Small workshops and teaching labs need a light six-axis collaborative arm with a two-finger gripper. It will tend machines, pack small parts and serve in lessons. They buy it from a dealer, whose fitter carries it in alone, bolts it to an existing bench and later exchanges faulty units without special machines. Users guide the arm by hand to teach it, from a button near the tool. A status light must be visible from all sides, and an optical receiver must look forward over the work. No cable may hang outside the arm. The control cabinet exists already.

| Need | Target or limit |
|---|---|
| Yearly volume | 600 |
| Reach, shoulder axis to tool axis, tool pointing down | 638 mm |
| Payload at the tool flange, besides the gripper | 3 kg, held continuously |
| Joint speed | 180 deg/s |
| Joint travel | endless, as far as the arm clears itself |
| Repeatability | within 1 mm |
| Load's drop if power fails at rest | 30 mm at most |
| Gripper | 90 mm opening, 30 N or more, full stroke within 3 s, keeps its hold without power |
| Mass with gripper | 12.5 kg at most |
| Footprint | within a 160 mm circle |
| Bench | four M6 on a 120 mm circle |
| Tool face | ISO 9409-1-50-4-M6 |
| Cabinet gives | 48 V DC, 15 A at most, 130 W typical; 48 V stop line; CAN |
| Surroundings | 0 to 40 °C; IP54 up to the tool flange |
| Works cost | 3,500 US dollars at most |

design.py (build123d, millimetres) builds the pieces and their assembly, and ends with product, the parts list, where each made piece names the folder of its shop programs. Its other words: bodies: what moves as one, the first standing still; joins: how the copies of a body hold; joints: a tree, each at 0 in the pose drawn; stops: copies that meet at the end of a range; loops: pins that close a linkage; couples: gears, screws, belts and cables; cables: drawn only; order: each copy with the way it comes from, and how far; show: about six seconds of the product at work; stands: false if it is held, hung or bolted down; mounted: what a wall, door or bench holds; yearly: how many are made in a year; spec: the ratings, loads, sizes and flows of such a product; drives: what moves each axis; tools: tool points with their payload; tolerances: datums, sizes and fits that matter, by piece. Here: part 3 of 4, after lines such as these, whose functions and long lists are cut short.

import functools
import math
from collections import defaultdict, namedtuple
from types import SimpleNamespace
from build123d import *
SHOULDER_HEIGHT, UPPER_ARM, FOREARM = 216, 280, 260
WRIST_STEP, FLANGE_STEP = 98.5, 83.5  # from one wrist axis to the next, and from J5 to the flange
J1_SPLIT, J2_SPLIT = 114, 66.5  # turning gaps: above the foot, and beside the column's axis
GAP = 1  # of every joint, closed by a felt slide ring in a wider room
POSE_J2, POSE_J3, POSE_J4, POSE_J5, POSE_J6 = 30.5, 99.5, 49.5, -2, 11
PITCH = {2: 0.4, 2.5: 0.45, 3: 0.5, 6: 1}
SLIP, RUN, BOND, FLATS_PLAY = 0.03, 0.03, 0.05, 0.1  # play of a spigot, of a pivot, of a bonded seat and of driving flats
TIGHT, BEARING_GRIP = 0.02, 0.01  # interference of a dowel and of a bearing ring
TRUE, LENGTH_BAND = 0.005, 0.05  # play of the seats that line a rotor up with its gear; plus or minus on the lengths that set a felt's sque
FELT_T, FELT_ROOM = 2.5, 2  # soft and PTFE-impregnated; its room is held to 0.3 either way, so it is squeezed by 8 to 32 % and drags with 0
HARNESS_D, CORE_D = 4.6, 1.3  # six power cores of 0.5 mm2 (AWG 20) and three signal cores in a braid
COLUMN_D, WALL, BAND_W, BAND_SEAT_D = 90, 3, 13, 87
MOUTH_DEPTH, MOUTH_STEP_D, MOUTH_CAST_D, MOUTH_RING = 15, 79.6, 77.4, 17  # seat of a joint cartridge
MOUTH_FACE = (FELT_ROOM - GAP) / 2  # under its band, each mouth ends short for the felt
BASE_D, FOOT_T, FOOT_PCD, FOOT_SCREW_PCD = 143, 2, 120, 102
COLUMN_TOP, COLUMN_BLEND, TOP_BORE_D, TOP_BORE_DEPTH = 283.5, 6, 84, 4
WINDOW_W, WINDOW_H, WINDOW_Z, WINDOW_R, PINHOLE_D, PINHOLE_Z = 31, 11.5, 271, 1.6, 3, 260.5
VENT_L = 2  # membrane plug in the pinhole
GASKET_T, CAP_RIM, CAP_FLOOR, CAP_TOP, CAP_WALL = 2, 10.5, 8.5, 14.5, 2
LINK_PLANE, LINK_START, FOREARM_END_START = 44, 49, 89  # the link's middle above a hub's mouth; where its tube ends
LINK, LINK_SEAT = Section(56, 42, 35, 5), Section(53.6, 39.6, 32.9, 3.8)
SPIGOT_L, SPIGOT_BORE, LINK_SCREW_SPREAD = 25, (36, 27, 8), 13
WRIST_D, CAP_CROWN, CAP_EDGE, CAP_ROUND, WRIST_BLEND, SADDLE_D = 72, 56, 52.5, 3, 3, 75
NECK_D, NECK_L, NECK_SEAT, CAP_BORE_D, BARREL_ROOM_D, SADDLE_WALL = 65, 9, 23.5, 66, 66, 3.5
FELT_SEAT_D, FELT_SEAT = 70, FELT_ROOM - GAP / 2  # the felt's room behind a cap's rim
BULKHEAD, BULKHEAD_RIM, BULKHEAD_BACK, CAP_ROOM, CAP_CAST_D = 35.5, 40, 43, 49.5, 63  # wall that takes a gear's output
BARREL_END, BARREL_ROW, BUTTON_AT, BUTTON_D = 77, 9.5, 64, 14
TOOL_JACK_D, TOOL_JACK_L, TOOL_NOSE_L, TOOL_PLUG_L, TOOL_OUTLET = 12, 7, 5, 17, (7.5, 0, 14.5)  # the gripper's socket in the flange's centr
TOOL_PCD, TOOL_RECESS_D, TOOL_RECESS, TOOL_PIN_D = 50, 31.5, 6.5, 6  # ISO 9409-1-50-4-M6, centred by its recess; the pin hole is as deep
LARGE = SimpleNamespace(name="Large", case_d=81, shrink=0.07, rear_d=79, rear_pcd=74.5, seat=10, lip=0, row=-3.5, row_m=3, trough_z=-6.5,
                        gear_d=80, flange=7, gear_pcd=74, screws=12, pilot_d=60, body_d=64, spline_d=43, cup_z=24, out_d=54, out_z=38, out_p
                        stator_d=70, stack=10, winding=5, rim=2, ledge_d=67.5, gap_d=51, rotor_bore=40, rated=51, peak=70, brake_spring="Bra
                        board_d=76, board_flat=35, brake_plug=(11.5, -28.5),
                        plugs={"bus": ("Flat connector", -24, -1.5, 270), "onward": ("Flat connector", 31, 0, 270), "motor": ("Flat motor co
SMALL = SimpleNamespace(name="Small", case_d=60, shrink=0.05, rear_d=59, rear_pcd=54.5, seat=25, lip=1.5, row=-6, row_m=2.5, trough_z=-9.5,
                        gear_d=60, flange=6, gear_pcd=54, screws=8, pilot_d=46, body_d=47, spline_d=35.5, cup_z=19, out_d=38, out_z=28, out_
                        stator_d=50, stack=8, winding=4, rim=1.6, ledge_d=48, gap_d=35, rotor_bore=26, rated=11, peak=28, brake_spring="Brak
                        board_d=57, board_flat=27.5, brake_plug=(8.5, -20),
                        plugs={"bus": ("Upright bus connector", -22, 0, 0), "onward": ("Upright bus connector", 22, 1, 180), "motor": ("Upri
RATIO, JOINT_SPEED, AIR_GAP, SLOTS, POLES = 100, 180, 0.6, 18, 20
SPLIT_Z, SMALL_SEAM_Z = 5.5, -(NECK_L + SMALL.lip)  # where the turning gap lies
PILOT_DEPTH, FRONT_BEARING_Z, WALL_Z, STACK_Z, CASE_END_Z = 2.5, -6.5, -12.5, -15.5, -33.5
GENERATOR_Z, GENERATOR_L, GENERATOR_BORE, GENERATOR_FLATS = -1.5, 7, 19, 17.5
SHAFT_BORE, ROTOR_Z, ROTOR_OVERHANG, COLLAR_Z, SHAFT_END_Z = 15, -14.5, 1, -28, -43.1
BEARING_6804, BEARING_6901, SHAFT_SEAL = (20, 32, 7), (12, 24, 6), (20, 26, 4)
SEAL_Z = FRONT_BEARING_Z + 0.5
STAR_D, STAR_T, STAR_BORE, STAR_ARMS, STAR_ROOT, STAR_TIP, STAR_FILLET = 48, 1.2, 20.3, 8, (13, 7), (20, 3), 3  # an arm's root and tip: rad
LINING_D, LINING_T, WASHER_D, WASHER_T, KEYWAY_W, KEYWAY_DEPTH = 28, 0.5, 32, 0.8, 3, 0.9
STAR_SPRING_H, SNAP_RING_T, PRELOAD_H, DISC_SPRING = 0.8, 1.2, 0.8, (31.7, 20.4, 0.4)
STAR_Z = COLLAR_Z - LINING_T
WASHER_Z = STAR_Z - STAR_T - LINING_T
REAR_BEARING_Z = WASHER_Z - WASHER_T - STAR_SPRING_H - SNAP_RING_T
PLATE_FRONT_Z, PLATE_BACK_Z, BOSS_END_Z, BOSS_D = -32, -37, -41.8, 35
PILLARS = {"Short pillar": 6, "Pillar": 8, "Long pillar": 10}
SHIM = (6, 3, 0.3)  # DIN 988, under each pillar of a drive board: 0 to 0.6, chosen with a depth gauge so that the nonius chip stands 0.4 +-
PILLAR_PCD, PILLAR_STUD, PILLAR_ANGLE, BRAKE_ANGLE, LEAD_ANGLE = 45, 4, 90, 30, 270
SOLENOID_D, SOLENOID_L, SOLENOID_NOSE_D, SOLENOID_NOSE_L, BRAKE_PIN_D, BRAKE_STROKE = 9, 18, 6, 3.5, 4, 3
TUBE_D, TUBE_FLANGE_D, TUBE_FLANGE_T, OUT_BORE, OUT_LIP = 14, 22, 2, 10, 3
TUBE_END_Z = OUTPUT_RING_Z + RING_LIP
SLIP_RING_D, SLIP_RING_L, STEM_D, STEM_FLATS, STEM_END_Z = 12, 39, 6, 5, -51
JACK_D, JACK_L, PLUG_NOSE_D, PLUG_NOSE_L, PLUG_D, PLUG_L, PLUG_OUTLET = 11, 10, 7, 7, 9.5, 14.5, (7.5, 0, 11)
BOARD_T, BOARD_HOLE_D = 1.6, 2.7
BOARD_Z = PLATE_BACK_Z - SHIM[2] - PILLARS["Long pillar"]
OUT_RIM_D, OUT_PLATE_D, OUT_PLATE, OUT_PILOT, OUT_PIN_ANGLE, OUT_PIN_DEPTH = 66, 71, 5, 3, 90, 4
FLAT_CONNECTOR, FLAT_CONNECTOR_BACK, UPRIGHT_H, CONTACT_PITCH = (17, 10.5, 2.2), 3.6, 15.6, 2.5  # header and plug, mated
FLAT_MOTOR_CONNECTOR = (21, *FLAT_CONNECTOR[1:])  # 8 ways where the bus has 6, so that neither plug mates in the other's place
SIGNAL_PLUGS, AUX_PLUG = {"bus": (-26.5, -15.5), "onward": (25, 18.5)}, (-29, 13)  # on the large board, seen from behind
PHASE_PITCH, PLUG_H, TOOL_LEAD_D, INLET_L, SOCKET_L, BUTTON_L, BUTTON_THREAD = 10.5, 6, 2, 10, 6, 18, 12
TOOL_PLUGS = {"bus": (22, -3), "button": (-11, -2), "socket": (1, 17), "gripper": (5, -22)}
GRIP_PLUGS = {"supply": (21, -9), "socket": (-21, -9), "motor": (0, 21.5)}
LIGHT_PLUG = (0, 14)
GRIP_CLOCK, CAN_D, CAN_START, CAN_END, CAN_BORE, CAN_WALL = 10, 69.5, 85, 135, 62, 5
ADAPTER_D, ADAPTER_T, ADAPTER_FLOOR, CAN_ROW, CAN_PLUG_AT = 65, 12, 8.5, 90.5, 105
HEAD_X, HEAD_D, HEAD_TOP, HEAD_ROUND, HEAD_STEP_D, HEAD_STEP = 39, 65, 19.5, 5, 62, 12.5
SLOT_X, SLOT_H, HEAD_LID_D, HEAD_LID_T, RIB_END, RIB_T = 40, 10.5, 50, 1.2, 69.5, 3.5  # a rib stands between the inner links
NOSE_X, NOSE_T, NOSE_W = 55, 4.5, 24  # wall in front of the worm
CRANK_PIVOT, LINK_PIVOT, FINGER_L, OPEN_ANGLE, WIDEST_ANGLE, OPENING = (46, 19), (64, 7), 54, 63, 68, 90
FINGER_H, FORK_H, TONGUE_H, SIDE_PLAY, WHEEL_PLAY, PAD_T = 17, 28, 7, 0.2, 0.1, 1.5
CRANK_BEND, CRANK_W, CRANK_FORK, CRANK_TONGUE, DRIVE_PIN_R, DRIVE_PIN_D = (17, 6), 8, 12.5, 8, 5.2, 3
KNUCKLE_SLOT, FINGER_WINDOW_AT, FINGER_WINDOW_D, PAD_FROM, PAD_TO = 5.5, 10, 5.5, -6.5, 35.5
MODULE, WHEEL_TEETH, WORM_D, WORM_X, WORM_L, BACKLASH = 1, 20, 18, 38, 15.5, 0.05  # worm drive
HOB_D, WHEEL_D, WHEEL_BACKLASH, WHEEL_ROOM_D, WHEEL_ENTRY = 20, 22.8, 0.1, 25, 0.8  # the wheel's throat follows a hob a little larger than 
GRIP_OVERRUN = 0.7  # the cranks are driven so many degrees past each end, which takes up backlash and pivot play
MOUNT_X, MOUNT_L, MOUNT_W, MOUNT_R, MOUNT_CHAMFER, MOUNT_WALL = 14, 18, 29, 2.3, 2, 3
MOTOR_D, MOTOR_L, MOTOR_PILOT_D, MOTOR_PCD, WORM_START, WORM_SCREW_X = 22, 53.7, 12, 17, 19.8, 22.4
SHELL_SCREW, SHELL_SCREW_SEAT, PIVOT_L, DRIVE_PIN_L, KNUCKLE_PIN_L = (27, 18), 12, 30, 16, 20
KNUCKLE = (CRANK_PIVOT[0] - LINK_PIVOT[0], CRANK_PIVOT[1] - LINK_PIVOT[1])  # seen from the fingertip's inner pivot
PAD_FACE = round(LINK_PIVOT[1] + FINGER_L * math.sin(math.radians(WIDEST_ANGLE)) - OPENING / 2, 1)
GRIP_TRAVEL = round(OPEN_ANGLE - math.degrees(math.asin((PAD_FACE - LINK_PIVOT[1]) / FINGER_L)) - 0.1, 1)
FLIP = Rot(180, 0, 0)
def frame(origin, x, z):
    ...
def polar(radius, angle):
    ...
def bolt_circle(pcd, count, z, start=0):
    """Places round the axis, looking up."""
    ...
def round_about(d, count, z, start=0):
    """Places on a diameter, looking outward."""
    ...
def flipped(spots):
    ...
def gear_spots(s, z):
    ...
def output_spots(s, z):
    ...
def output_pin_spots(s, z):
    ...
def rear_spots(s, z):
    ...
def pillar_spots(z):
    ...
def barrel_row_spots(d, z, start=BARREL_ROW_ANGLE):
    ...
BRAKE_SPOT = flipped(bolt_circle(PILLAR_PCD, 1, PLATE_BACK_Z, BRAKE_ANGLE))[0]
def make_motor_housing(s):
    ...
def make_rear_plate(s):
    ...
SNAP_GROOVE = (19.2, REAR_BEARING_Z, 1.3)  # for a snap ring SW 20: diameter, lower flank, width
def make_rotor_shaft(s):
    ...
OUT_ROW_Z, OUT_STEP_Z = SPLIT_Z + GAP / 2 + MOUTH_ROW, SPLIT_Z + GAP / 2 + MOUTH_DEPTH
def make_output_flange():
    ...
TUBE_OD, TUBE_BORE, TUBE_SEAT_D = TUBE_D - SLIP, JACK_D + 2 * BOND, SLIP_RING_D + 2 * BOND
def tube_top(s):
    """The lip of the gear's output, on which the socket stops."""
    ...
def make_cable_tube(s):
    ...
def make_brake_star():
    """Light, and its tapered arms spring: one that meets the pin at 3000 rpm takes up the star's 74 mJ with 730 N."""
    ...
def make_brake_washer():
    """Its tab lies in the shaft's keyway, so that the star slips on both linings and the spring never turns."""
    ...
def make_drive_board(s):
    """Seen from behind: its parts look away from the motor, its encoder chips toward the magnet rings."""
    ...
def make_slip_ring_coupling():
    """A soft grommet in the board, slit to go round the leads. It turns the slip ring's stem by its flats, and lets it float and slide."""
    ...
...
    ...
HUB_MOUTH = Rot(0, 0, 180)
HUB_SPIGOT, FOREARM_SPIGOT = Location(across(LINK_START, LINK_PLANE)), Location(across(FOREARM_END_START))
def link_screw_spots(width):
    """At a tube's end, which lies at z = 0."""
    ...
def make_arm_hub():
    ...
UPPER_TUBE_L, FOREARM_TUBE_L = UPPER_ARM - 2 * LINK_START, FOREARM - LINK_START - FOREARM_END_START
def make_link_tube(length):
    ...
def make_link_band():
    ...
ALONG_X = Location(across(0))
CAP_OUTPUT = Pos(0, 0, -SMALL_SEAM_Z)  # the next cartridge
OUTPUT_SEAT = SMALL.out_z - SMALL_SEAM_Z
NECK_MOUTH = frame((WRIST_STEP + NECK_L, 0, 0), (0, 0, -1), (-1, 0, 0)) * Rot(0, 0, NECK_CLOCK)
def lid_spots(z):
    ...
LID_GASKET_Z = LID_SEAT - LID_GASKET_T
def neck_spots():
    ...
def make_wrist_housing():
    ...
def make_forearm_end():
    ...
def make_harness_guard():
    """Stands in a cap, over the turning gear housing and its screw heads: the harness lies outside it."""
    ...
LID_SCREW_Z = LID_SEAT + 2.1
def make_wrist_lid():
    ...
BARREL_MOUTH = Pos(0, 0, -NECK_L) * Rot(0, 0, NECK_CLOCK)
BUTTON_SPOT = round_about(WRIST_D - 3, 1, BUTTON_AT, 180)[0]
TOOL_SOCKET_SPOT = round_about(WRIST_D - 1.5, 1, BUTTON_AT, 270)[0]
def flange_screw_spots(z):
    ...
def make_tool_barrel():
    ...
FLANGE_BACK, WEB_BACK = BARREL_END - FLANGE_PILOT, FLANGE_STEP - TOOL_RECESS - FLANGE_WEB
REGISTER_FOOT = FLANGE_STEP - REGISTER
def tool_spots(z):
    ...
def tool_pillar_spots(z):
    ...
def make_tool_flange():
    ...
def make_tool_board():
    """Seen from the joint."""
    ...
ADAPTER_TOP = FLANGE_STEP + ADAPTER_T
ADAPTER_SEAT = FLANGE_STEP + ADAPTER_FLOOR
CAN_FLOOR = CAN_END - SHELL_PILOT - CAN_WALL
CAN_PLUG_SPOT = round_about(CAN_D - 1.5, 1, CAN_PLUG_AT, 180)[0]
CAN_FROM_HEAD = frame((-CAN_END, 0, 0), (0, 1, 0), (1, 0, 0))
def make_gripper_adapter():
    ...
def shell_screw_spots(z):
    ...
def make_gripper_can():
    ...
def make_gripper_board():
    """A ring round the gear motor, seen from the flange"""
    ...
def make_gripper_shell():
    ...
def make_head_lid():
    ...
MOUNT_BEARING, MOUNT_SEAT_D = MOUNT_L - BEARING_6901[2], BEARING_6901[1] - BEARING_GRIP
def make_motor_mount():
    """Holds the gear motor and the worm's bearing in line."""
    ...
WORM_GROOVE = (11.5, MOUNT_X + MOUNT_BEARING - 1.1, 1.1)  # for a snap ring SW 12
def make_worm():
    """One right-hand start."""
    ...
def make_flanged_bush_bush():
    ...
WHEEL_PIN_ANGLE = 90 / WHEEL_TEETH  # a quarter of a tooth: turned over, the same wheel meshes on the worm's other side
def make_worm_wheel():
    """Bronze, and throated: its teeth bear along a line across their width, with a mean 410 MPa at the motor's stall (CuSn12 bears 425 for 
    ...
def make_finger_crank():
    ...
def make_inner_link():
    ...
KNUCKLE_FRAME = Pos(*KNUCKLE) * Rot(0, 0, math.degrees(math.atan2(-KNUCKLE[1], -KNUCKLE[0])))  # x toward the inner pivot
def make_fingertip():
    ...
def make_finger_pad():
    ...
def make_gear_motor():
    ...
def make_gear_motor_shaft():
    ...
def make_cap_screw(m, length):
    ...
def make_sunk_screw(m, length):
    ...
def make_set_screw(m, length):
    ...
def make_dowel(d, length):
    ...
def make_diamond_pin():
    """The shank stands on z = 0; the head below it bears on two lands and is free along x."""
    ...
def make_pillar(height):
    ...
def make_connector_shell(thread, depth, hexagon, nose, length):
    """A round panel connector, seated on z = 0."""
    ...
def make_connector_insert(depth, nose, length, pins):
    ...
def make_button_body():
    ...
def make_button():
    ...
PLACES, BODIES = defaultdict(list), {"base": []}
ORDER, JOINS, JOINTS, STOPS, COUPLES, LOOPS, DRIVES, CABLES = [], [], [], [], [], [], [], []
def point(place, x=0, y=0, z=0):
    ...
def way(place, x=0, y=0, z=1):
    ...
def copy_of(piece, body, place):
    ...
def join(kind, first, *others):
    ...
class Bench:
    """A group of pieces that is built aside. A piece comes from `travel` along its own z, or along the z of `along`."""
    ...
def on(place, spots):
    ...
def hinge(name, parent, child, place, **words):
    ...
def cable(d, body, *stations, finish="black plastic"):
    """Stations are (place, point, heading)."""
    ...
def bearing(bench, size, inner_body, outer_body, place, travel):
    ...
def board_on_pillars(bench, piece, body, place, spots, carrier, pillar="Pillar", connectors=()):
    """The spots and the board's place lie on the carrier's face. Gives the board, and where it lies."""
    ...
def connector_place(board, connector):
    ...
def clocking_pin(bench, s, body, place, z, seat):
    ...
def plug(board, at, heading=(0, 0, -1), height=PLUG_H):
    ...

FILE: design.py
def flat_entry(board, connector, heading, side=0, height=FLAT_CONNECTOR[2] / 2):
    """Where a lead meets a flat connector; it heads in (1) or out (-1)."""
    return connector_place(board, connector), (side, FLAT_CONNECTOR_BACK - FLAT_CONNECTOR[1], height), (0, heading, 0)


def upright_entry(board, connector, heading, side=0):
    return connector_place(board, connector), (1.25, side, UPRIGHT_H), heading


def build_rotor(spindle, joint, s, case_body, case):
    """The brake's star slips between two linings, one on the shaft's collar and one on the keyed washer. The spring sets it to 0.65 N m at a large rotor and 0.25 at a small one.
    A large joint holds 65 N m even with a lossless gear (the rated load asks 50), passes 84 N m when the pin drops at speed, and is forced round by hand with 93 N m:
    all under the 100 N m of the output bearings and the gear's 143. The control tries each brake at start-up."""
    body, star_body = f"{joint} rotor", f"{joint} brake star"
    shaft = spindle.put(f"{s.name} rotor shaft", body, case)
    rotor = spindle.put(f"{s.name} rotor", body, case, 36)
    join("glue", shaft, rotor, spindle.put("Brake lining", body, case * Pos(0, 0, STAR_Z), -17))
    star = spindle.put("Brake star", star_body, case * Pos(0, 0, STAR_Z - STAR_T), -17)
    lining = spindle.put("Brake lining", body, case * Pos(0, 0, WASHER_Z), -16)
    join("glue", lining, spindle.put("Brake washer", body, case * Pos(0, 0, WASHER_Z - WASHER_T), -15))
    spindle.put(s.brake_spring, body, case * Pos(0, 0, WASHER_Z - WASHER_T - STAR_SPRING_H), -14)
    spindle.put("Snap ring 20", body, case * Pos(0, 0, REAR_BEARING_Z) * Rot(0, 0, 180), -13)
    inner, outer = bearing(spindle, 6804, body, case_body, case * Pos(0, 0, REAR_BEARING_Z - BEARING_6804[2]), -12)
    join("press", shaft, inner)
    hinge(f"{joint} brake slip", body, star_body, case * Pos(0, 0, STAR_Z), holds_by=[lining, star])  # it slips when the pin drops in at speed
    return shaft, rotor, outer


def build_gear(gear, joint, s, case_body, case, output_body, output, jack):
    """The gear unit with dowel and cable tube in its output. The dowel is pressed first, over an anvil that stands in the empty cup, so the output bearing takes none of the force."""
    _, flange = gear.step([copy_of(f"{s.name} gear housing", case_body, case), copy_of(f"{s.name} gear output", output_body, output)], case, 0)
    join("press", flange, gear.put("Dowel 3x8", output_body, output * output_pin_spots(s, s.out_z - OUT_PIN_DEPTH)[0], 8))
    tube = gear.put(f"{s.name} cable tube", output_body, output, -42)
    socket = gear.put("Joint socket", output_body, jack, TUBE_END_Z - tube_top(s) - 2)  # soldered to the slip ring's leads on the bench, and pushed in ahead of it
    slip_ring, _ = gear.step([copy_of("Slip ring case", output_body, output), copy_of("Slip ring rotor", case_body, case)], case, -42)
    join("glue", tube, flange, slip_ring, socket)
    join("press", tube, gear.put("V-ring", output_body, output * Pos(0, 0, GENERATOR_Z + GENERATOR_L), -62))
    return flange, tube, socket


def wire_cartridge(s, case_body, case, output_body, output, board):
    """The leads of motor, solenoid and slip ring, each to its plug on the board."""
    lead, slot, motor, onward, down = case * Rot(0, 0, LEAD_ANGLE), s.stator_d / 2 + 2.4, s.plugs["motor"], s.plugs["onward"], (0, 0, -1)
    for k, colour in enumerate(("red", "yellow", "blue"), -1):
        for twin in (-1, 1) if s is LARGE else (0,):  # each lead has a way of its own in the plug
            side, out = 1.5 * k, slot + 0.7 * twin
            last = ([(lead, (slot + 0.8, 3 * k + 0.75 * twin, BOARD_Z + 1.5), down), flat_entry(board, motor, 1, -4 * k - twin)] if s is LARGE else
                    [(lead, (s.board_flat + 1.3, side, BOARD_Z), down), (lead, (s.board_flat + 1.5, side, BOARD_Z - BOARD_T - UPRIGHT_H), down), upright_entry(board, motor, down, CONTACT_PITCH * k)])
            cable(CORE_D, case_body, (lead, (s.stator_d / 2 - s.rim, side, STACK_Z - s.stack - 2.6 + 0.7 * twin), (1, 0, -1)), (lead, (out, side, PLATE_FRONT_Z), down), (lead, (out, side, PLATE_BACK_Z - 2), down),
                  *last, finish=f"{colour} plastic")
    solenoid, (x, y) = polar(PILLAR_PCD / 2, -BRAKE_ANGLE), s.brake_plug
    for side in (-0.6, 0.6):
        ends = ([plug(board, (solenoid[0] + side, solenoid[1] - SOLENOID_D / 2), (0, -1, 0), 4), plug(board, (x + 3.5, y - side), (-1, 0, 0), 2.2)] if s is LARGE else
                [plug(board, (solenoid[0] - 3.6, solenoid[1] - 2.7 + side), (-1, -0.7, 0)), plug(board, (x, y + side), (-1, -0.7, 0))])
        cable(1, case_body, *ends, finish="red plastic")
    stem = case, (0, 0, STEM_END_Z), down
    if s is LARGE:
        cable(CORE_D, case_body, stem, plug(board, (6, 0), (1, 0, 0), 7), flat_entry(board, onward, 1))
        cable(1, case_body, stem, plug(board, (4, 4), (1, 1, 0), 7), plug(board, (SIGNAL_PLUGS["onward"][0] - 3.5, SIGNAL_PLUGS["onward"][1]), (1, 0, 0), 2.2))
    else:
        cable(CORE_D, case_body, stem, plug(board, (14, 1), (1, 0, 0.3), UPRIGHT_H + 4.5), upright_entry(board, onward, down))
    cable(HARNESS_D, output_body, (output, (0, 0, TUBE_END_Z + SLIP_RING_L), (0, 0, 1)), (output, (0, 0, tube_top(s) - JACK_L), (0, 0, 1)))


def cartridge(joint, s, case_body, case, output_body, output, on_child):
    """One joint's drive."""
    bench, spindle, gear, rotor_body, pin_body = Bench(f"{joint} drive"), Bench(f"{joint} rotor"), Bench(f"{joint} gear"), f"{joint} rotor", f"{joint} brake pin"
    parent, child = (output_body, case_body) if on_child else (case_body, output_body)
    hinge(joint, parent, child, case * Pos(0, 0, SMALL_SEAM_Z) * FLIP if on_child else case * Pos(0, 0, SPLIT_Z))  # endless: the control keeps the arm clear of itself
    hinge(rotor_body, case_body, rotor_body, case * FLIP if on_child else case)

    housing = bench.put(f"{s.name} motor housing", case_body, case)
    front_inner, front_outer = bearing(bench, 6804, rotor_body, case_body, case * Pos(0, 0, FRONT_BEARING_Z - BEARING_6804[2]), -35)
    stator, _ = bench.put_unit([(f"{s.name} stator", case_body), (f"{s.name} stator windings", case_body)], case, -28)
    shaft, rotor, rear_outer = build_rotor(spindle, joint, s, case_body, case)
    bench.put_group(spindle, case, -42)
    bench.put("Preload wave washer", case_body, case * Pos(0, 0, REAR_BEARING_Z - BEARING_6804[2] - PRELOAD_H), -6)
    join("glue", rear_outer, bench.put(f"{s.name} rear plate", case_body, case, -14))  # a film of retaining compound sets once the washer has preloaded it
    bench.put_all("Cap screw M2.5x8", case_body, on(case, rear_spots(s, PLATE_BACK_Z)), 12)

    # The shaft seal and the V-ring keep the gear's grease from motor, brake and encoders.
    join("press", housing, front_outer, bench.put("Shaft seal", case_body, case * Pos(0, 0, SEAL_Z), 14))
    generator = bench.put(f"{s.name} wave generator", rotor_body, case, 10)
    jack = output * Rot(0, 0, 0 if on_child else 180) * Pos(0, 0, tube_top(s))  # the plug's lead looks along the link
    flange, tube, socket = build_gear(gear, joint, s, case_body, case, output_body, output, jack)
    bench.put_group(gear, case, 60)
    bench.put_all("Cap screw M3x12", case_body, on(case, gear_spots(s, s.flange)), 46)
    join("glue", shaft, generator, bench.put("Motor encoder ring", rotor_body, case, -14))
    join("glue", tube, bench.put("Output encoder ring", output_body, output, -12))
    solenoid, pin = bench.put_unit([("Brake solenoid", case_body), ("Brake pin", pin_body)], case * BRAKE_SPOT, 15)
    bench.put_all("Shim ring", case_body, on(case, pillar_spots(PLATE_BACK_Z)), 12)
    shimmed = PLATE_BACK_Z - SHIM[2]
    board, board_place = board_on_pillars(bench, f"{s.name} drive board", case_body, case * Pos(0, 0, shimmed) * FLIP, pillar_spots(shimmed), case, "Long pillar", s.plugs.values())
    join("press", board, bench.put("Slip ring coupling", case_body, board_place, 8))
    clocking_pin(bench, s, case_body, case, s.row, housing)
    join("press", shaft, front_inner)
    join("glue", housing, stator)

    COUPLES.append({"follows": rotor_body, "drive": joint, "ratio": RATIO if on_child else -RATIO, "between": [generator, flange], "unit": True})
    DRIVES.append({"joint": joint, "by": [stator, rotor], "rated": s.rated, "peak": s.peak, "speed": JOINT_SPEED, "brake": True})
    JOINTS.append({"name": f"{joint} brake", "type": "slide", "on": case_body, "moves": pin_body, "at": point(case * BRAKE_SPOT), "axis": way(case), "range": [0, BRAKE_STROKE], "holds_by": [solenoid, pin]})
    STOPS.extend({"joint": f"{joint} brake", "at": end, "between": [pin, solenoid]} for end in (0, BRAKE_STROKE))
    wire_cartridge(s, case_body, case, output_body, output, board_place)
    return SimpleNamespace(bench=bench, case=housing, case_body=case_body, output=output, output_body=output_body, board=board_place, socket=socket, jack=jack)


def plug_in(bench, drive):
    """The next length of the harness is plugged into the joint's output."""
    join("press", drive.socket, bench.put("Joint plug", drive.output_body, drive.jack, 45))  # a push-pull latch holds it


def large_joint(joint, bench, parent, housing, mouth, child, child_mouth):
    """The cartridge is shrunk into the parent's mouth; its output flange stands ready for the child's."""
    drive = cartridge(joint, LARGE, parent, mouth * Pos(0, 0, SPLIT_Z - GAP / 2) * FLIP, child, child_mouth * Pos(0, 0, -SPLIT_Z - GAP / 2), False)
    drive.spigot = drive.bench.put("Output flange", child, drive.output, 32)
    drive.bench.put_all("Cap screw M3x10", child, on(drive.output, output_spots(LARGE, LARGE.out_z + OUT_PLATE)), 12)
    bench.put_group(drive.bench, mouth, -66)
    join("press", housing, drive.case)
    bench.sink("Countersunk screw M3x10", parent, on(mouth, mouth_spots()))
    join("glue", housing, bench.put("Large slide ring", parent, mouth * Pos(0, 0, MOUTH_FACE) * FLIP, 42))
    clocking_pin(bench, LARGE, child, drive.output, OUT_ROW_Z, drive.spigot)
    plug_in(bench, drive)
    return drive


def small_joint(joint, bench, parent, cap, child, housing, mouth, screws):
    """The cartridge is shrunk into the child's barrel, and the slide ring goes round its neck."""
    join("glue", housing, bench.put("Small slide ring", child, mouth * Pos(0, 0, NECK_L + GAP / 2 - FELT_T), -12))
    drive = cartridge(joint, SMALL, child, mouth * Pos(0, 0, -SMALL.lip) * FLIP, parent, cap * CAP_OUTPUT, True)
    bench.put_group(drive.bench, mouth, -68)
    join("press", housing, drive.case)
    bench.sink(screws[0], child, screws[1])
    return drive


def close_cap(bench, group, drive, cap, casting):
    body = drive.output_body
    join("glue", casting, bench.put("Harness guard", body, cap, -75))  # over the harness, with a silicone that lets go again
    bench.put_group(group, cap, -90)  # the neck guides it, and it is turned until the dowel finds its hole, which shows from the lid's side
    bench.put_all("Cap screw M3x10", body, on(cap, output_spots(SMALL, BULKHEAD_BACK)), 32)
    plug_in(bench, drive)
    bench.put("Lid gasket", body, cap * Pos(0, 0, LID_GASKET_Z), 8)
    bench.put("Wrist lid", body, cap, 6)
    bench.put_all("Countersunk screw M2x6", body, on(cap, lid_spots(LID_SCREW_Z)), 10)


def link(body, tube_piece, length, ends):
    """A tube between two castings: (piece, place, spigot) for each."""
    bench, start = Bench(body), ends[0][1] * ends[0][2]
    tube, castings = bench.put(tube_piece, body, start), []
    for piece, place, spigot_place in ends:
        end = place * spigot_place
        castings.append(bench.put(piece, body, place, -SPIGOT_L - 5, end))
        bench.sink("Countersunk screw M3x8", body, on(end, link_screw_spots(LINK_SEAT.width)))
        join("press", tube, bench.stretch("Link band", body, end))
    join("glue", tube, *castings)
    return bench, castings


def panel_connector(bench, size, body, spot, travel=12):
    join("glue", *bench.put_unit([(f"{size} connector shell", body), (f"{size} connector insert", body)], spot, travel))  # sold potted, with a seal under its hexagon


# ---------------------------------------------------------------- The links in the pose
UPPER_ARM_FRAME = Pos(0, 0, SHOULDER_HEIGHT) * Rot(POSE_J2, 0, 0)
FOREARM_FRAME = UPPER_ARM_FRAME * Pos(0, 0, UPPER_ARM) * Rot(POSE_J3, 0, 0)
WRIST_FRAME = FOREARM_FRAME * Pos(0, 0, FOREARM) * Rot(POSE_J4, 0, 0)
FOREARM_PLANE = -J2_SPLIT + GAP / 2 + LINK_PLANE
SHOULDER_HUB = UPPER_ARM_FRAME * frame((-J2_SPLIT - GAP / 2, 0, 0), (0, 0, 1), (-1, 0, 0))
ELBOW_HUB = UPPER_ARM_FRAME * frame((-J2_SPLIT - GAP / 2, 0, UPPER_ARM), (0, 0, -1), (-1, 0, 0))
FOREARM_HUB = FOREARM_FRAME * frame((-J2_SPLIT + GAP / 2, 0, 0), (0, 0, 1), (1, 0, 0))
FOREARM_END = FOREARM_FRAME * frame((FOREARM_PLANE, 0, FOREARM), (0, 0, -1), (1, 0, 0))
WRIST_1 = WRIST_FRAME * frame((FOREARM_PLANE - WRIST_STEP, 0, 0), (1, 0, 0), (0, 0, -1))
WRIST_2 = WRIST_1 * Rot(0, 0, POSE_J5) * frame((0, 0, -WRIST_STEP), (0, 0, 1), (0, 1, 0))
WRIST_3 = WRIST_2 * frame((0, 0, 0), (0, 1, 0), (0, 0, -1)) * Rot(0, 0, POSE_J6)
GRIPPER_CAN = WRIST_3 * Rot(0, 0, -GRIP_CLOCK)
TOOL_JACK = GRIPPER_CAN * Pos(0, 0, FLANGE_STEP - TOOL_RECESS) * Rot(0, 0, 20)  # the plug's lead looks toward the gripper board's
HEAD = GRIPPER_CAN * CAN_FROM_HEAD.inverse()
WORLD = Location()


def build_column(arm):
    foot = Bench("foot")
    base = foot.put("Base", "base", WORLD)
    panel_connector(foot, "M16", "base", INLET_SPOT, 24)
    foot.put("Foot plate", "base", WORLD, -6)  # bedded in flange sealant, as is the tool flange
    foot.sink("Countersunk screw M2.5x8", "base", flipped(foot_spots(FOOT_SCREW_PCD, 0)))
    arm.put_group(foot)
    j1 = large_joint("J1", arm, "base", base, BASE_MOUTH, "shoulder", COLUMN_MOUTH)

    column = Bench("column")
    shoulder = column.put("Shoulder housing", "shoulder", WORLD)
    pane = copy_of("Window", "shoulder", Pos(0, 0, WINDOW_Z))
    column.steps.append({"put": [pane], "path": [[0, 20, 0], [0, 0, 25]]})
    join("glue", shoulder, pane, column.put("Vent plug", "shoulder", VENT_SPOT * Pos(0, 0, -WALL), 5))
    arm.put_group(column, WORLD, 48)
    join("press", shoulder, j1.spigot)
    arm.sink("Countersunk screw M3x10", "shoulder", on(COLUMN_MOUTH, mouth_spots()))
    join("press", base, arm.stretch("Base band", "base", BASE_MOUTH))
    j2 = large_joint("J2", arm, "shoulder", shoulder, BRANCH_MOUTH, "upper arm", SHOULDER_HUB * HUB_MOUTH)
    join("press", shoulder, arm.stretch("Joint band", "shoulder", BRANCH_MOUTH))

    top = Pos(0, 0, COLUMN_TOP)
    arm.put("Light board", "shoulder", Pos(0, 0, LUG_TOP), 10)
    arm.put("Cap gasket", "shoulder", top, 5)
    cap = arm.put("Top cap", "shoulder", top, 10)
    arm.sink("Countersunk screw M2.5x20", "shoulder", on(top, lug_spots(CAP_FLOOR)), 30)
    join("press", cap, arm.put("Light ring", "shoulder", top, 10))
    return j1, j2


def build_links(arm, j2):
    upper, (shoulder_hub, elbow_hub) = link("upper arm", "Upper arm tube", UPPER_TUBE_L, [("Arm hub", SHOULDER_HUB, HUB_SPIGOT), ("Arm hub", ELBOW_HUB, HUB_SPIGOT)])
    j3 = large_joint("J3", upper, "upper arm", elbow_hub, ELBOW_HUB * HUB_MOUTH, "forearm", FOREARM_HUB * HUB_MOUTH)
    join("press", elbow_hub, upper.stretch("Joint band", "upper arm", ELBOW_HUB))
    fore, (forearm_hub, forearm_end) = link("forearm", "Forearm tube", FOREARM_TUBE_L, [("Arm hub", FOREARM_HUB, HUB_SPIGOT), ("Forearm end", FOREARM_END, FOREARM_SPIGOT)])
    for group, hub, place, drive in ((upper, shoulder_hub, SHOULDER_HUB, j2), (fore, forearm_hub, FOREARM_HUB, j3)):
        arm.put_group(group, place, 48)
        join("press", hub, drive.spigot)
        arm.sink("Countersunk screw M3x10", group.name, on(place * HUB_MOUTH, mouth_spots()))
        join("press", hub, arm.stretch("Joint band", group.name, place))
    return j3, forearm_end


def build_wrist(arm, casting):
    drives = []
    for joint, parent, cap, child, place in (("J4", "forearm", FOREARM_END, "wrist 1", WRIST_1), ("J5", "wrist 1", WRIST_1, "wrist 2", WRIST_2)):
        bench, mouth = Bench(child), place * NECK_MOUTH
        housing = bench.put("Wrist housing", child, place)
        drives.append(small_joint(joint, bench, parent, cap, child, housing, mouth, ("Countersunk screw M2.5x8", on(mouth, neck_spots()))))
        close_cap(arm, bench, drives[-1], cap, casting)
        casting = housing

    body = "wrist 3"
    bench, end = Bench(body), Bench("tool flange")
    barrel = bench.put("Tool barrel", body, WRIST_3)
    drives.append(small_joint("J6", bench, "wrist 2", WRIST_2, body, barrel, WRIST_3 * BARREL_MOUTH, ("Countersunk screw M2.5x10", on(WRIST_3, barrel_row_spots(WRIST_D, BARREL_ROW)))))
    bench.put_unit([("Button body", body), ("Button", body)], WRIST_3 * BUTTON_SPOT, 20)
    panel_connector(bench, "Tool", body, WRIST_3 * TOOL_SOCKET_SPOT)
    flange, socket = end.put("Tool flange", body, WRIST_3), end.put("Flange socket", body, TOOL_JACK, -8)
    join("glue", flange, socket)
    board_on_pillars(end, "Tool board", body, WRIST_3 * Pos(0, 0, FLANGE_BACK) * FLIP, tool_pillar_spots(FLANGE_BACK), WRIST_3, "Short pillar")
    bench.put_group(end, WRIST_3, 25)
    bench.sink("Countersunk screw M2.5x8", body, on(WRIST_3, flange_screw_spots(REGISTER_FOOT)))
    close_cap(arm, bench, drives[-1], WRIST_2, casting)
    return drives, socket


def build_finger(hand, name, side, turned_over, shell, worm):
    """Crank, inner link and fingertip make a parallelogram."""
    bench, swing = Bench(f"{name} finger"), Rot(0, 0, OPEN_ANGLE)
    crank_place, link_place = side * Pos(*CRANK_PIVOT) * swing, side * Pos(*LINK_PIVOT) * swing
    tip_place = link_place * Pos(FINGER_L, 0, 0) * swing.inverse()
    crank_body, link_body, tip_body = f"{name} crank", f"{name} inner link", f"{name} fingertip"
    crank = bench.put("Finger crank", crank_body, crank_place)
    wheel = bench.put("Worm wheel", crank_body, crank_place * (FLIP if turned_over else WORLD) * Rot(0, 0, -WHEEL_PIN_ANGLE), -26, crank_place * ALONG_X)
    join("press", bench.put("Dowel 3x16", crank_body, crank_place * Pos(DRIVE_PIN_R, 0, -DRIVE_PIN_L / 2), 20), crank)
    tip = bench.put("Fingertip", tip_body, tip_place, 20, tip_place * KNUCKLE_FRAME * ALONG_X)
    join("press", tip, bench.put("Dowel 3x20", tip_body, tip_place * Pos(*KNUCKLE, -KNUCKLE_PIN_L / 2), 20))
    join("glue", tip, bench.put("Finger pad", tip_body, tip_place * frame(((PAD_FROM + PAD_TO) / 2, PAD_T - PAD_FACE, 0), (1, 0, 0), (0, -1, 0)), 5))
    inner = bench.put("Inner link", link_body, link_place * Rot(90, 0, 0), -16, link_place * ALONG_X)
    join("press", inner, bench.put("Dowel 3x30", link_body, tip_place * Pos(0, 0, -PIVOT_L / 2), 32))
    hand.put_group(bench)
    hand.steps[-1]["path"] = [[round(WHEEL_ENTRY * v, 4) for v in way(side, 0, 1, 0)], [round(30 * v, 4) for v in way(HEAD)]]
    for pin, place in (("Dowel 4x30", crank_place), ("Dowel 3x30", link_place)):
        join("press", hand.put(pin, "wrist 3", place * Pos(0, 0, -PIVOT_L / 2), 34, HEAD), shell)  # only a light fit, m6 in H7: the two shells shut it in

    hinge(crank_body, "wrist 3", crank_body, crank_place)
    hinge(link_body, "wrist 3", link_body, link_place)
    hinge(tip_body, crank_body, tip_body, tip_place * Pos(*KNUCKLE))
    LOOPS.append({"between": [link_body, tip_body], "at": point(tip_place), "axis": way(tip_place)})
    COUPLES.append({"follows": crank_body, "drive": "grip", "ratio": -1 / WHEEL_TEETH, "between": [wheel, worm]})

def build_gripper(arm, socket):
    body, axis = "wrist 3", HEAD * ALONG_X
    hand, drive, spindle, mount_place = Bench("gripper"), Bench("gripper drive"), Bench("gripper worm"), axis * Pos(0, 0, MOUNT_X)
    worm = spindle.put("Worm", "worm", axis)
    inner, outer = bearing(spindle, 6901, "worm", body, mount_place * Pos(0, 0, MOUNT_BEARING), -16)
    spindle.put("Snap ring 12", "worm", mount_place * Pos(0, 0, MOUNT_BEARING - 1), -10)
    mount = drive.put("Motor mount", body, mount_place)
    motor = drive.put_unit([("Gear motor", body), ("Gear motor shaft", "worm")], mount_place, -16)
    drive.put_all("Cap screw M2.5x6", body, on(mount_place, bolt_circle(MOTOR_PCD, 2, MOUNT_WALL)), 24)
    drive.put_group(spindle, axis, 16)
    drive.put("Set screw M3x4", "worm", axis * round_about(11, 1, WORM_SCREW_X, 90)[0], 14)
    drive.put("Worm bush", body, axis * Pos(0, 0, NOSE_X) * FLIP, -8)
    join("press", worm, inner)
    join("press", mount, outer)
    hinge("grip", body, "worm", axis * Pos(0, 0, CRANK_PIVOT[0]), range=[round((OPEN_ANGLE - WIDEST_ANGLE - GRIP_OVERRUN) * WHEEL_TEETH), round((GRIP_TRAVEL + GRIP_OVERRUN) * WHEEL_TEETH)])
    DRIVES.append({"joint": "grip", "by": motor, "rated": 0.6, "peak": 0.75, "speed": 540})

    lower = hand.put("Gripper shell", body, HEAD * FLIP)
    hand.put_group(drive, HEAD, 30)
    for name, side in (("left", HEAD), ("right", HEAD * FLIP)):
        build_finger(hand, name, side, name == "right", lower, worm)
    upper = hand.put("Gripper shell", body, HEAD, 24)
    for shell, side in ((upper, HEAD), (lower, HEAD * FLIP)):
        hand.put("Cap screw M3x20", body, side * Pos(*SHELL_SCREW, SHELL_SCREW_SEAT), 32)
        join("glue", shell, hand.put("Head lid", body, side * Pos(HEAD_X, 0, HEAD_TOP - HEAD_LID_T), 5))  # on adhesive tape, and prised off at its notches
    hand.put("Gripper can", body, GRIPPER_CAN, -45)
    hand.put_all("Cap screw M3x10", body, on(GRIPPER_CAN, shell_screw_spots(CAN_FLOOR)), 56)
    board_on_pillars(hand, "Gripper board", body, GRIPPER_CAN * Pos(0, 0, CAN_FLOOR) * FLIP, pillar_spots(CAN_FLOOR), GRIPPER_CAN)
    panel_connector(hand, "Gripper", body, GRIPPER_CAN * CAN_PLUG_SPOT)

    adapter = Bench("gripper adapter")
    join("press", adapter.put("Gripper adapter", body, WRIST_3), adapter.put("Diamond pin", body, WRIST_3 * bolt_circle(TOOL_PCD, 1, FLANGE_STEP)[0], -10))
    arm.put_group(adapter, WRIST_3, 8)
    arm.put_all("Cap screw M6x16", body, on(WRIST_3, tool_spots(ADAPTER_SEAT)), 25)
    join("press", socket, arm.put("Flange plug", body, TOOL_JACK, 26))  # a push-pull latch holds it
    arm.put_group(hand, WRIST_3, 15)
    arm.sink("Countersunk screw M2.5x8", body, on(GRIPPER_CAN, round_about(CAN_D, 4, CAN_ROW)))


def lay_harness(j1, j2, j3, j4, j5, j6):
    """Each length lies in one link, from a joint's plug to the next board: the slip rings take the turning."""
    up, down, out, back = (0, 0, 1), (0, 0, -1), (1, 0, 0), (-1, 0, 0)

    def out_of(drive):
        return drive.jack, PLUG_OUTLET, out

    def onto(drive):
        """The three signal cores branch off to their own plug."""
        (x, y), entry = SIGNAL_PLUGS["bus"], flat_entry(drive.board, LARGE.plugs["bus"], 1, height=HARNESS_D / 2)
        cable(1, drive.case_body, (entry[0], (HARNESS_D / 2, entry[1][1] - 2, HARNESS_D / 2), (1, -0.3, 0)), plug(drive.board, (x - 3.5, y), out, 2.2))
        return entry

    def from_board(drive, cap):
        return [upright_entry(drive.board, SMALL.plugs["bus"], (0.2, 0.9, 0.9)), (cap, (37, 9, 21.5), (-1, -0.4, 0.9))]

    def into(cap, drive):
        return [(cap, (28.5, 3, BULKHEAD), (-0.7, -0.5, 1)), (cap, (20.5, 0, BULKHEAD_BACK - 0.5), (-1, 0, 0.7)), (drive.jack, PLUG_OUTLET, back)]

    # Every length is 100 longer than drawn, so that a cartridge or a link can be drawn off and unplugged; the slack lies in the link, away from all that turns
    cable(HARNESS_D, "base", (INLET_SPOT, (0, 0, -INLET_L), down), (WORLD, (0, -39, 15), (0.3, -0.8, 1)), (WORLD, (-1.5, -46, 46), (0, 0.3, 1)), onto(j1))
    cable(HARNESS_D, "shoulder", out_of(j1), (WORLD, (-4, -18.5, 164), (-0.4, 0, 1)), onto(j2))
    cable(2.5, "shoulder", plug(j2.board, AUX_PLUG, up), (WORLD, (5, 5, 235), up), (Pos(0, 0, LUG_TOP), (*LIGHT_PLUG, -PLUG_H), up))
    cable(HARNESS_D, "upper arm", out_of(j2), (SHOULDER_HUB, (LINK_START - 10, 0, LINK_PLANE - 2), out), (SHOULDER_HUB, (LINK_START + SPIGOT_L, 0, LINK_PLANE), out),
          (ELBOW_HUB, (LINK_START + SPIGOT_L, 0, LINK_PLANE + 6), back), (ELBOW_HUB, (LINK_START - 4, 3.5, LINK_PLANE + 10.5), (-1, -0.2, 0.5)), onto(j3))
    cable(HARNESS_D, "forearm", out_of(j3), (FOREARM_HUB, (LINK_START - 10, 0, LINK_PLANE - 2), out), (FOREARM_END, (FOREARM_END_START, 0, 0), back), (FOREARM_END, (41, 5, 17), (-1, 0, 1)), *into(FOREARM_END, j4))
    cable(HARNESS_D, "wrist 1", *from_board(j4, WRIST_1), *into(WRIST_1, j5))
    cable(HARNESS_D, "wrist 2", *from_board(j5, WRIST_2), *into(WRIST_2, j6))

    body = "wrist 3"
    tool, grip = WRIST_3 * Pos(0, 0, FLANGE_BACK - PILLARS["Short pillar"]) * FLIP, GRIPPER_CAN * Pos(0, 0, CAN_FLOOR - PILLARS["Pillar"]) * FLIP
    cable(1.6, body, upright_entry(j6.board, SMALL.plugs["bus"], up), (WRIST_3, (-7, -13, 57), (1, 0.2, -0.3)), (WRIST_3, (15, -5, 48.5), (1, 0.6, 0)), plug(tool, TOOL_PLUGS["bus"], height=10))  # four cores side by side
    for side in (-1, 1):
        cable(1, body, (WRIST_3 * BUTTON_SPOT, (3, side * 2, -BUTTON_L), down), plug(tool, (TOOL_PLUGS["button"][0], TOOL_PLUGS["button"][1] + side), out), finish="white plastic")
    cable(2, body, (WRIST_3 * TOOL_SOCKET_SPOT, (0, 0, -SOCKET_L), down), plug(tool, TOOL_PLUGS["socket"], (0, -1, 0.5)))
    x, y = TOOL_PLUGS["gripper"]
    cable(1, body, (tool, (x, y + 3.5, -2.2), (0, 1, 0)), (TOOL_JACK, (0, 0, -TOOL_JACK_L), up))
    cable(TOOL_LEAD_D, body, (TOOL_JACK, TOOL_OUTLET, out), (GRIPPER_CAN, (15, 5.5, ADAPTER_TOP + 4), (0.4, 0.2, 1)), plug(grip, GRIP_PLUGS["supply"]))
    cable(2, body, (GRIPPER_CAN * CAN_PLUG_SPOT, (0, 0, -SOCKET_L), down), plug(grip, GRIP_PLUGS["socket"]))
    cable(2, body, (GRIPPER_CAN, (0, -MOTOR_D / 2, CAN_END + MOUNT_X - MOTOR_L + 4), (0, -1, 0)), plug(grip, GRIP_PLUGS["motor"]))


def build_robot():
    arm = Bench("robot")
    j1, j2 = build_column(arm)
    j3, forearm_end = build_links(arm, j2)
    wrist, socket = build_wrist(arm, forearm_end)
    build_gripper(arm, socket)
    lay_harness(j1, j2, j3, *wrist)
    ORDER.extend(arm.steps)


build_robot()

if __name__ == "__main__":
    def copies(piece, shape):
        return [place * shape for place in PLACES[piece]]

    assembly = Compound(children=[
        *copies("Base", make_base()),  # Base
        *copies("Foot plate", make_foot_plate()),  # Foot plate
        *copies("Shoulder housing", make_shoulder()),  # Shoulder housing
        *copies("Window", make_window()),  # Window
        *copies("Top cap", make_top_cap()),  # Top cap
        *copies("Light ring", make_light_ring()),  # Light ring
        *copies("Cap gasket", make_flat_ring(*FLAT_RINGS["Cap gasket"])),  # Cap gasket
        *copies("Lid gasket", make_flat_ring(*FLAT_RINGS["Lid gasket"])),  # Lid gasket
        *copies("Base band", make_base_band()),  # Base band
        *copies("Joint band", make_joint_band()),  # Joint band
        *copies("Link band", make_link_band()),  # Link band
        *copies("Large slide ring", make_flat_ring(*FLAT_RINGS["Large slide ring"])),  # Large slide ring
        *copies("Small slide ring", make_flat_ring(*FLAT_RINGS["Small slide ring"])),  # Small slide ring
        *copies("Arm hub", make_arm_hub()),  # Arm hub
        *copies("Upper arm tube", make_link_tube(UPPER_TUBE_L)),  # Upper arm tube
        *copies("Forearm tube", make_link_tube(FOREARM_TUBE_L)),  # Forearm tube
        *copies("Forearm end", make_forearm_end()),  # Forearm end
        *copies("Wrist housing", make_wrist_housing()),  # Wrist housing
        *copies("Wrist lid", make_wrist_lid()),  # Wrist lid
        *copies("Tool barrel", make_tool_barrel()),  # Tool barrel
        *copies("Tool flange", make_tool_flange()),  # Tool flange
        *copies("Large motor housing", make_motor_housing(LARGE)),  # Large motor housing
        *copies("Large rear plate", make_rear_plate(LARGE)),  # Large rear plate
        *copies("Large rotor shaft", make_rotor_shaft(LARGE)),  # Large rotor shaft
        *copies("Large gear housing", make_gear_housing(LARGE)),  # Large gear housing
        *copies("Large gear output", make_gear_output(LARGE)),  # Large gear output
        *copies("Large wave generator", make_wave_generator(LARGE)),  # Large wave generator
        *copies("Large stator", make_stator(LARGE)),  # Large stator
        *copies("Large stator windings", make_windings(LARGE)),  # Large stator windings
        *copies("Large rotor", make_rotor(LARGE)),  # Large rotor
        *copies("Small motor housing", make_motor_housing(SMALL)),  # Small motor housing
        *copies("Small rear plate", make_rear_plate(SMALL)),  # Small rear plate
        *copies("Small rotor shaft", make_rotor_shaft(SMALL)),  # Small rotor shaft
        *copies("Small gear housing", make_gear_housing(SMALL)),  # Small gear housing
        *copies("Small gear output", make_gear_output(SMALL)),  # Small gear output
        *copies("Small wave generator", make_wave_generator(SMALL)),  # Small wave generator
        *copies("Small stator", make_stator(SMALL)),  # Small stator
        *copies("Small stator windings", make_windings(SMALL)),  # Small stator windings
        *copies("Small rotor", make_rotor(SMALL)),  # Small rotor
        *copies("Output flange", make_output_flange()),  # Output flange
        *copies("Large cable tube", make_cable_tube(LARGE)),  # Large cable tube
        *copies("Small cable tube", make_cable_tube(SMALL)),  # Small cable tube
        *copies("Brake star", make_brake_star()),  # Brake star
        *copies("Brake washer", make_brake_washer()),  # Brake washer
        *copies("Slip ring coupling", make_slip_ring_coupling()),  # Slip ring coupling
        *copies("Harness guard", make_harness_guard()),  # Harness guard
        *copies("Large drive board", make_drive_board(LARGE)),  # Large drive board
        *copies("Small drive board", make_drive_board(SMALL)),  # Small drive board
        *copies("Light board", make_light_board()),  # Light board
        *copies("Tool board", make_tool_board()),  # Tool board
        *copies("Gripper board", make_gripper_board()),  # Gripper board
        *copies("Gripper adapter", make_gripper_adapter()),  # Gripper adapter
        *copies("Gripper can", make_gripper_can()),  # Gripper can
        *copies("Gripper shell", make_gripper_shell()),  # Gripper shell
        *copies("Head lid", make_head_lid()),  # Head lid
        *copies("Motor mount", make_motor_mount()),  # Motor mount
        *copies("Worm", make_worm()),  # Worm
        *copies("Worm wheel", make_worm_wheel()),  # Worm wheel
        *copies("Finger crank", make_finger_crank()),  # Finger crank
        *copies("Inner link", make_inner_link()),  # Inner link
        *copies("Fingertip", make_fingertip()),  # Fingertip
        *copies("Finger pad", make_finger_pad()),  # Finger pad
        *copies("Brake pin", make_brake_pin()),  # Brake pin
        *copies("Slip ring case", make_slip_ring_case()),  # Slip ring case
        *copies("Slip ring rotor", make_slip_ring_rotor()),  # Slip ring rotor
        *copies("Motor encoder ring", make_motor_encoder_ring()),  # Motor encoder ring
        *copies("Shim ring", make_flat_ring(*SHIM)),  # Shim ring
        *copies("Short pillar", make_pillar(PILLARS["Short pillar"])),  # Short pillar
        *copies("Pillar", make_pillar(PILLARS["Pillar"])),  # Pillar
        *copies("Long pillar", make_pillar(PILLARS["Long pillar"])),  # Long pillar
        *copies("Shaft seal", make_shaft_seal()),  # Shaft seal
        *copies("V-ring", make_v_ring()),  # V-ring
        *copies("Brake lining", make_flat_ring(LINING_D, STAR_BORE, LINING_T)),  # Brake lining
        *copies("Flat connector", make_flat_connector(*FLAT_CONNECTOR)),  # Flat connector
        *copies("Flat motor connector", make_flat_connector(*FLAT_MOTOR_CONNECTOR)),  # Flat motor connector
        *copies("Upright bus connector", make_upright_connector(2, 5)),  # Upright bus connector
        *copies("Upright motor connector", make_upright_connector(1, 3)),  # Upright motor connector
        *copies("Gear motor", make_gear_motor()),  # Gear motor
        *copies("Gear motor shaft", make_gear_motor_shaft()),  # Gear motor shaft
        *copies("Worm bush", make_flanged_bush_bush()),  # Worm bush
        *copies("Joint socket", make_joint_socket()),  # Joint socket
        *copies("Joint plug", make_elbow_plug(PLUG_L, PLUG_NOSE_L, PLUG_OUTLET, HARNESS_D)),  # Joint plug
        *copies("Flange socket", make_flange_socket()),  # Flange socket
        *copies("Flange plug", make_elbow_plug(TOOL_PLUG_L, TOOL_NOSE_L, TOOL_OUTLET, TOOL_LEAD_D)),  # Flange plug
        *copies("Vent plug", make_dowel(PINHOLE_D - BOND, VENT_L)),  # Vent plug
        *copies("Button body", make_button_body()),  # Button body
        *copies("Button", make_button()),  # Button
        *copies("Brake solenoid", make_solenoid()),  # Brake solenoid
        *copies("Output encoder ring", make_output_encoder_ring()),  # Output encoder ring
        *copies("Brake disc spring", make_disc_spring()),  # Brake disc spring
        *copies("Brake wave washer", make_flat_ring(25, 20.2, STAR_SPRING_H)),  # Brake wave washer
        *copies("Preload wave washer", make_flat_ring(31.6, 26.4, PRELOAD_H)),  # Preload wave washer
        *copies("Snap ring 20", make_snap_ring(SNAP_GROOVE[0], 22.7, SNAP_RING_T)),  # Snap ring 20
        *copies("Snap ring 12", make_snap_ring(WORM_GROOVE[0], 14.3, 1)),  # Snap ring 12
        *copies("M16 connector shell", make_connector_shell(16, INLET_L, 19, 12, 14)),  # M16 connector shell
        *copies("M16 connector insert", make_connector_insert(INLET_L, 12, 14, 5)),  # M16 connector insert
        *copies("Tool connector shell", make_connector_shell(8, SOCKET_L, 10, 8, 9)),  # Tool connector shell
        *copies("Tool connector insert", make_connector_insert(SOCKET_L, 8, 9, 6)),  # Tool connector insert
        *copies("Gripper connector shell", make_connector_shell(8, SOCKET_L, 11, 8, 9.5)),  # Gripper connector shell
        *copies("Gripper connector insert", make_connector_insert(SOCKET_L, 8, 9.5, 4)),  # Gripper connector insert
        *copies("Bearing 6804 inner ring", make_inner_ring(BEARING_6804)),  # Bearing 6804 inner ring
        *copies("Bearing 6804 outer ring", make_outer_ring(BEARING_6804)),  # Bearing 6804 outer ring
        *copies("Bearing 6901 inner ring", make_inner_ring(BEARING_6901)),  # Bearing 6901 inner ring
        *copies("Bearing 6901 outer ring", make_outer_ring(BEARING_6901)),  # Bearing 6901 outer ring
        *copies("Cap screw M2.5x6", make_cap_screw(2.5, 6)),  # Cap screw M2.5x6
        *copies("Cap screw M2.5x8", make_cap_screw(2.5, 8)),  # Cap screw M2.5x8
        *copies("Cap screw M3x10", make_cap_screw(3, 10)),  # Cap screw M3x10
        *copies("Cap screw M3x12", make_cap_screw(3, 12)),  # Cap screw M3x12
        *copies("Cap screw M3x20", make_cap_screw(3, 20)),  # Cap screw M3x20
        *copies("Cap screw M6x16", make_cap_screw(6, 16)),  # Cap screw M6x16
        *copies("Countersunk screw M2x6", make_sunk_screw(2, 6)),  # Countersunk screw M2x6
        *copies("Countersunk screw M2.5x8", make_sunk_screw(2.5, 8)),  # Countersunk screw M2.5x8
        *copies("Countersunk screw M2.5x10", make_sunk_screw(2.5, 10)),  # Countersunk screw M2.5x10
        *copies("Countersunk screw M2.5x20", make_sunk_screw(2.5, 20)),  # Countersunk screw M2.5x20
        *copies("Countersunk screw M3x8", make_sunk_screw(3, 8)),  # Countersunk screw M3x8
        *copies("Countersunk screw M3x10", make_sunk_screw(3, 10)),  # Countersunk screw M3x10
        *copies("Set screw M3x4", make_set_screw(3, 4)),  # Set screw M3x4
        *copies("Dowel 3x6", make_dowel(3, 6)),  # Dowel 3x6
        *copies("Dowel 3x8", make_dowel(3, 8)),  # Dowel 3x8
        *copies("Dowel 3x16", make_dowel(3, 16)),  # Dowel 3x16
        *copies("Dowel 3x20", make_dowel(3, 20)),  # Dowel 3x20
        *copies("Dowel 3x30", make_dowel(3, 30)),  # Dowel 3x30
        *copies("Dowel 4x30", make_dowel(4, 30)),  # Dowel 4x30
        *copies("Diamond pin", make_diamond_pin()),  # Diamond pin
    ])


def made(folder, material, finish, **words):
    return {"folder": folder, "material": material, "finish": finish, **words}


def bought(name, material, finish, grams, *threads, **words):
    return {"bought": name, "material": material, "finish": finish, "grams": grams, **({"threads": list(threads)} if threads else {}), **words}


def thread(male, d, pitch, spot, start, end):
    return {"male": male, "d": d, "pitch": pitch, "from": point(spot, z=start), "to": point(spot, z=end)}


def cartridge_pieces(s, reducer, motor, grams):
    size, housing, output, generator, stack, windings, rotor = s.name.lower(), *grams
    return {
        f"{s.name} motor housing": made(f"{size}_motor_housing", "aluminium 6061-T6", "aluminium"),
        f"{s.name} rear plate": made(f"{size}_rear_plate", "aluminium 6061-T6", "aluminium"),
        f"{s.name} rotor shaft": made(f"{size}_rotor_shaft", "aluminium 7075-T6", "grey anodised aluminium"),
        f"{s.name} cable tube": made(f"{size}_cable_tube", "aluminium 6061-T6", "aluminium"),
        f"{s.name} drive board": made(f"{size}_drive_board", "FR4", "green plastic"),
        f"{s.name} gear housing": bought(reducer, "steel", "steel", housing),
        f"{s.name} gear output": bought(reducer, "steel", "blackened steel", output, *[thread(False, 3, PITCH[3], spot, 0, -7) for spot in output_spots(s, s.out_z)]),
        f"{s.name} wave generator": bought(reducer, "steel", "steel", generator),
        f"{s.name} stator": bought(motor, "laminated silicon steel", "steel", stack),
        f"{s.name} stator windings": bought(motor, "copper, potted", "copper", windings),
        f"{s.name} rotor": bought(motor, "steel ring with neodymium magnets", "nickel", rotor),
    }


def connector_pieces(size, name, d, pitch, depth, grams):
    return {f"{size} connector shell": bought(name, "brass", "dark grey paint" if size == "Gripper" else "nickel", grams, thread(True, d, pitch, WORLD, 0, -depth)),
            f"{size} connector insert": bought(name, "PA6", "black plastic", grams / 4)}


def on_piece(place, d, z):
    return point(place, *polar(d / 2, 165), z)


def seats(*rounds, faces=(), datums=()):
    """Round faces that are held to a fit: (fit, place, diameter, z) for each, and the zone of its position if that is held too.
    Plane faces that are held to a length, and the datums: (place, diameter, z)."""
    fits = [{"at": on_piece(place, d, z), "size": fit, **({"position": zone[0]} if zone else {})} for fit, place, d, z, *zone in rounds]
    return {"general": "ISO 2768-mK", "features": fits + [{"at": on_piece(*face), "place": LENGTH_BAND} for face in faces], **({"datums": [on_piece(*datum) for datum in datums]} if datums else {})}


def mouth_seats(*mouths):
    """The first mouth's shoulder and bore are the datums."""
    shoulders, faces = [[(mouth, d, z) for mouth in mouths] for d, z in (((LARGE.case_d + MOUTH_STEP_D) / 2, MOUTH_DEPTH), (BAND_SEAT_D - 2, MOUTH_FACE))]
    return seats(*[("H6", mouth, LARGE.case_d, 4) for mouth in mouths], faces=faces + shoulders[1:], datums=[shoulders[0], (mouths[0], LARGE.case_d, 4)])


def neck_faces(mouth):
    """The neck's end, which the cartridge stops on, and the shoulder that carries the felt."""
    return [(mouth, (SMALL.case_d + NECK_D) / 2, 0), (mouth, FELT_SEAT_D - 2, NECK_L + GAP / 2)]

def cartridge_seats(s):
    """Pilots and bearing seats are line to line, and put the wave generator within 0.02 of the gear's axis (0.045 with every size at its limit)."""
    seat, journal, front, rear = BEARING_6804[1] - BEARING_GRIP, BEARING_6804[0] + BEARING_GRIP, FRONT_BEARING_Z - 3, REAR_BEARING_Z - 3
    stop = (WORLD, s.case_d + 1.5, -s.lip) if s.lip else (WORLD, s.rear_d + 1, -s.seat)
    return {
        f"{s.name} motor housing": seats(("h6", WORLD, s.case_d + s.shrink, -8.5), ("JS6", WORLD, seat, front), ("JS6", WORLD, s.pilot_d, -PILOT_DEPTH / 2, 0.025),
                                         ("H8", WORLD, SHAFT_SEAL[1], SEAL_Z + 1.5), ("H6", WORLD, s.stator_d + BOND, STACK_Z - 2),
                                         faces=[stop, (WORLD, s.rear_pcd, CASE_END_Z), (WORLD, seat - 2, FRONT_BEARING_Z)], datums=[(Rot(0, 0, -165), s.gear_pcd, 0), (WORLD, seat, front)]),
        f"{s.name} rear plate": seats(("H6", WORLD, BEARING_6804[1] + TRUE, rear), ("js6", WORLD, s.stator_d + BOND - TRUE, CASE_END_Z + 0.6),
                                      faces=[(WORLD, PILLAR_PCD, PLATE_BACK_Z)], datums=[(WORLD, s.rear_pcd, CASE_END_Z), (WORLD, s.stator_d + BOND - TRUE, CASE_END_Z + 0.6)]),
        f"{s.name} rotor shaft": seats(("js6", WORLD, journal, front), ("js6", WORLD, journal, rear), ("h7", WORLD, SHAFT_SEAL[0] - BOND, SEAL_Z + 2),
                                       ("js6", Rot(0, 0, -75), GENERATOR_BORE - TRUE, GENERATOR_Z + 3), ("h7", WORLD, s.rotor_bore - SLIP, ROTOR_Z - 4),
                                       faces=[(WORLD, LINING_D - 4, COLLAR_Z), (WORLD, SNAP_GROOVE[0] + 0.4, SNAP_GROOVE[1])], datums=[(WORLD, journal + 2, FRONT_BEARING_Z - BEARING_6804[2]), (WORLD, journal, front)]),
        f"{s.name} cable tube": seats(("h7", WORLD, TUBE_OD, s.cup_z + 3), ("h7", WORLD, TUBE_OD, TUBE_END_Z + 3, 0.06),
                                      faces=[(WORLD, TUBE_D - 1, TUBE_END_Z)], datums=[(WORLD, TUBE_FLANGE_D - 3, s.cup_z), (WORLD, TUBE_OD, s.cup_z + 3)]),
    }


CAP_PILOT, CAP_FELT_FACE = ("H7", WORLD, SMALL.out_d, OUTPUT_SEAT - 1), (WORLD, FELT_SEAT_D - 2, FELT_SEAT)
CAP_DATUMS = [(WORLD, SMALL.out_d - 3, OUTPUT_SEAT), CAP_PILOT[1:]]
WHITE, GREY, RED = "#f2f2f0 paint", "#8c979c rubber", "#c8192e anodised aluminium"
SOLENOID = "pull solenoid 9 x 18 with return spring and hardened pin of 4, 48 V 2 W, stroke 3, M6 x 0.5 nose"
SLIP_RING = "capsule slip ring 12 x 39, 60 V, 24 rings of 2 A joined inside to nine leads an end: three AWG 20 for each 20 A pole, three AWG 26 for stop line and CAN"
GEAR_MOTOR = "planetary gear motor 22 x 53.7 with encoder, 24 V 0.45 A, 90 rpm free, 0.6 N m at 60 rpm"
BUTTON = "sealed push button M12 x 0.75, momentary, 24 V 0.1 A"
TOOL_FACE = point(WRIST_3, z=FLANGE_STEP)

product = {
    "name": "Six-axis collaborative robot arm with two-finger gripper",
    "yearly": 600,
    # The castings are heat-treated to T6 before they are machined
    "pieces": {
        "Base": made("base", "aluminium A356", WHITE),
        "Foot plate": made("foot_plate", "aluminium 5052-H32", "aluminium"),
        "Shoulder housing": made("shoulder_housing", "aluminium A356", WHITE),
        "Window": made("window", "PC", "#35373a plastic"),
        "Top cap": made("top_cap", "ABS", "#f2f2f0 plastic"),
        "Light ring": made("light_ring", "silicone", "#c8192e plastic"),
        "Cap gasket": made("cap_gasket", "foam", GREY),  # closed-cell EPDM, as is the next
        "Lid gasket": made("lid_gasket", "foam", "black rubber"),
        "Base band": made("base_band", "rubber EPDM", GREY),
        "Joint band": made("joint_band", "rubber EPDM", GREY),
        "Link band": made("link_band", "rubber EPDM", GREY),
        "Large slide ring": made("large_slide_ring", "felt", "black felt"),  # PTFE-impregnated, as is the next
        "Small slide ring": made("small_slide_ring", "felt", "black felt"),
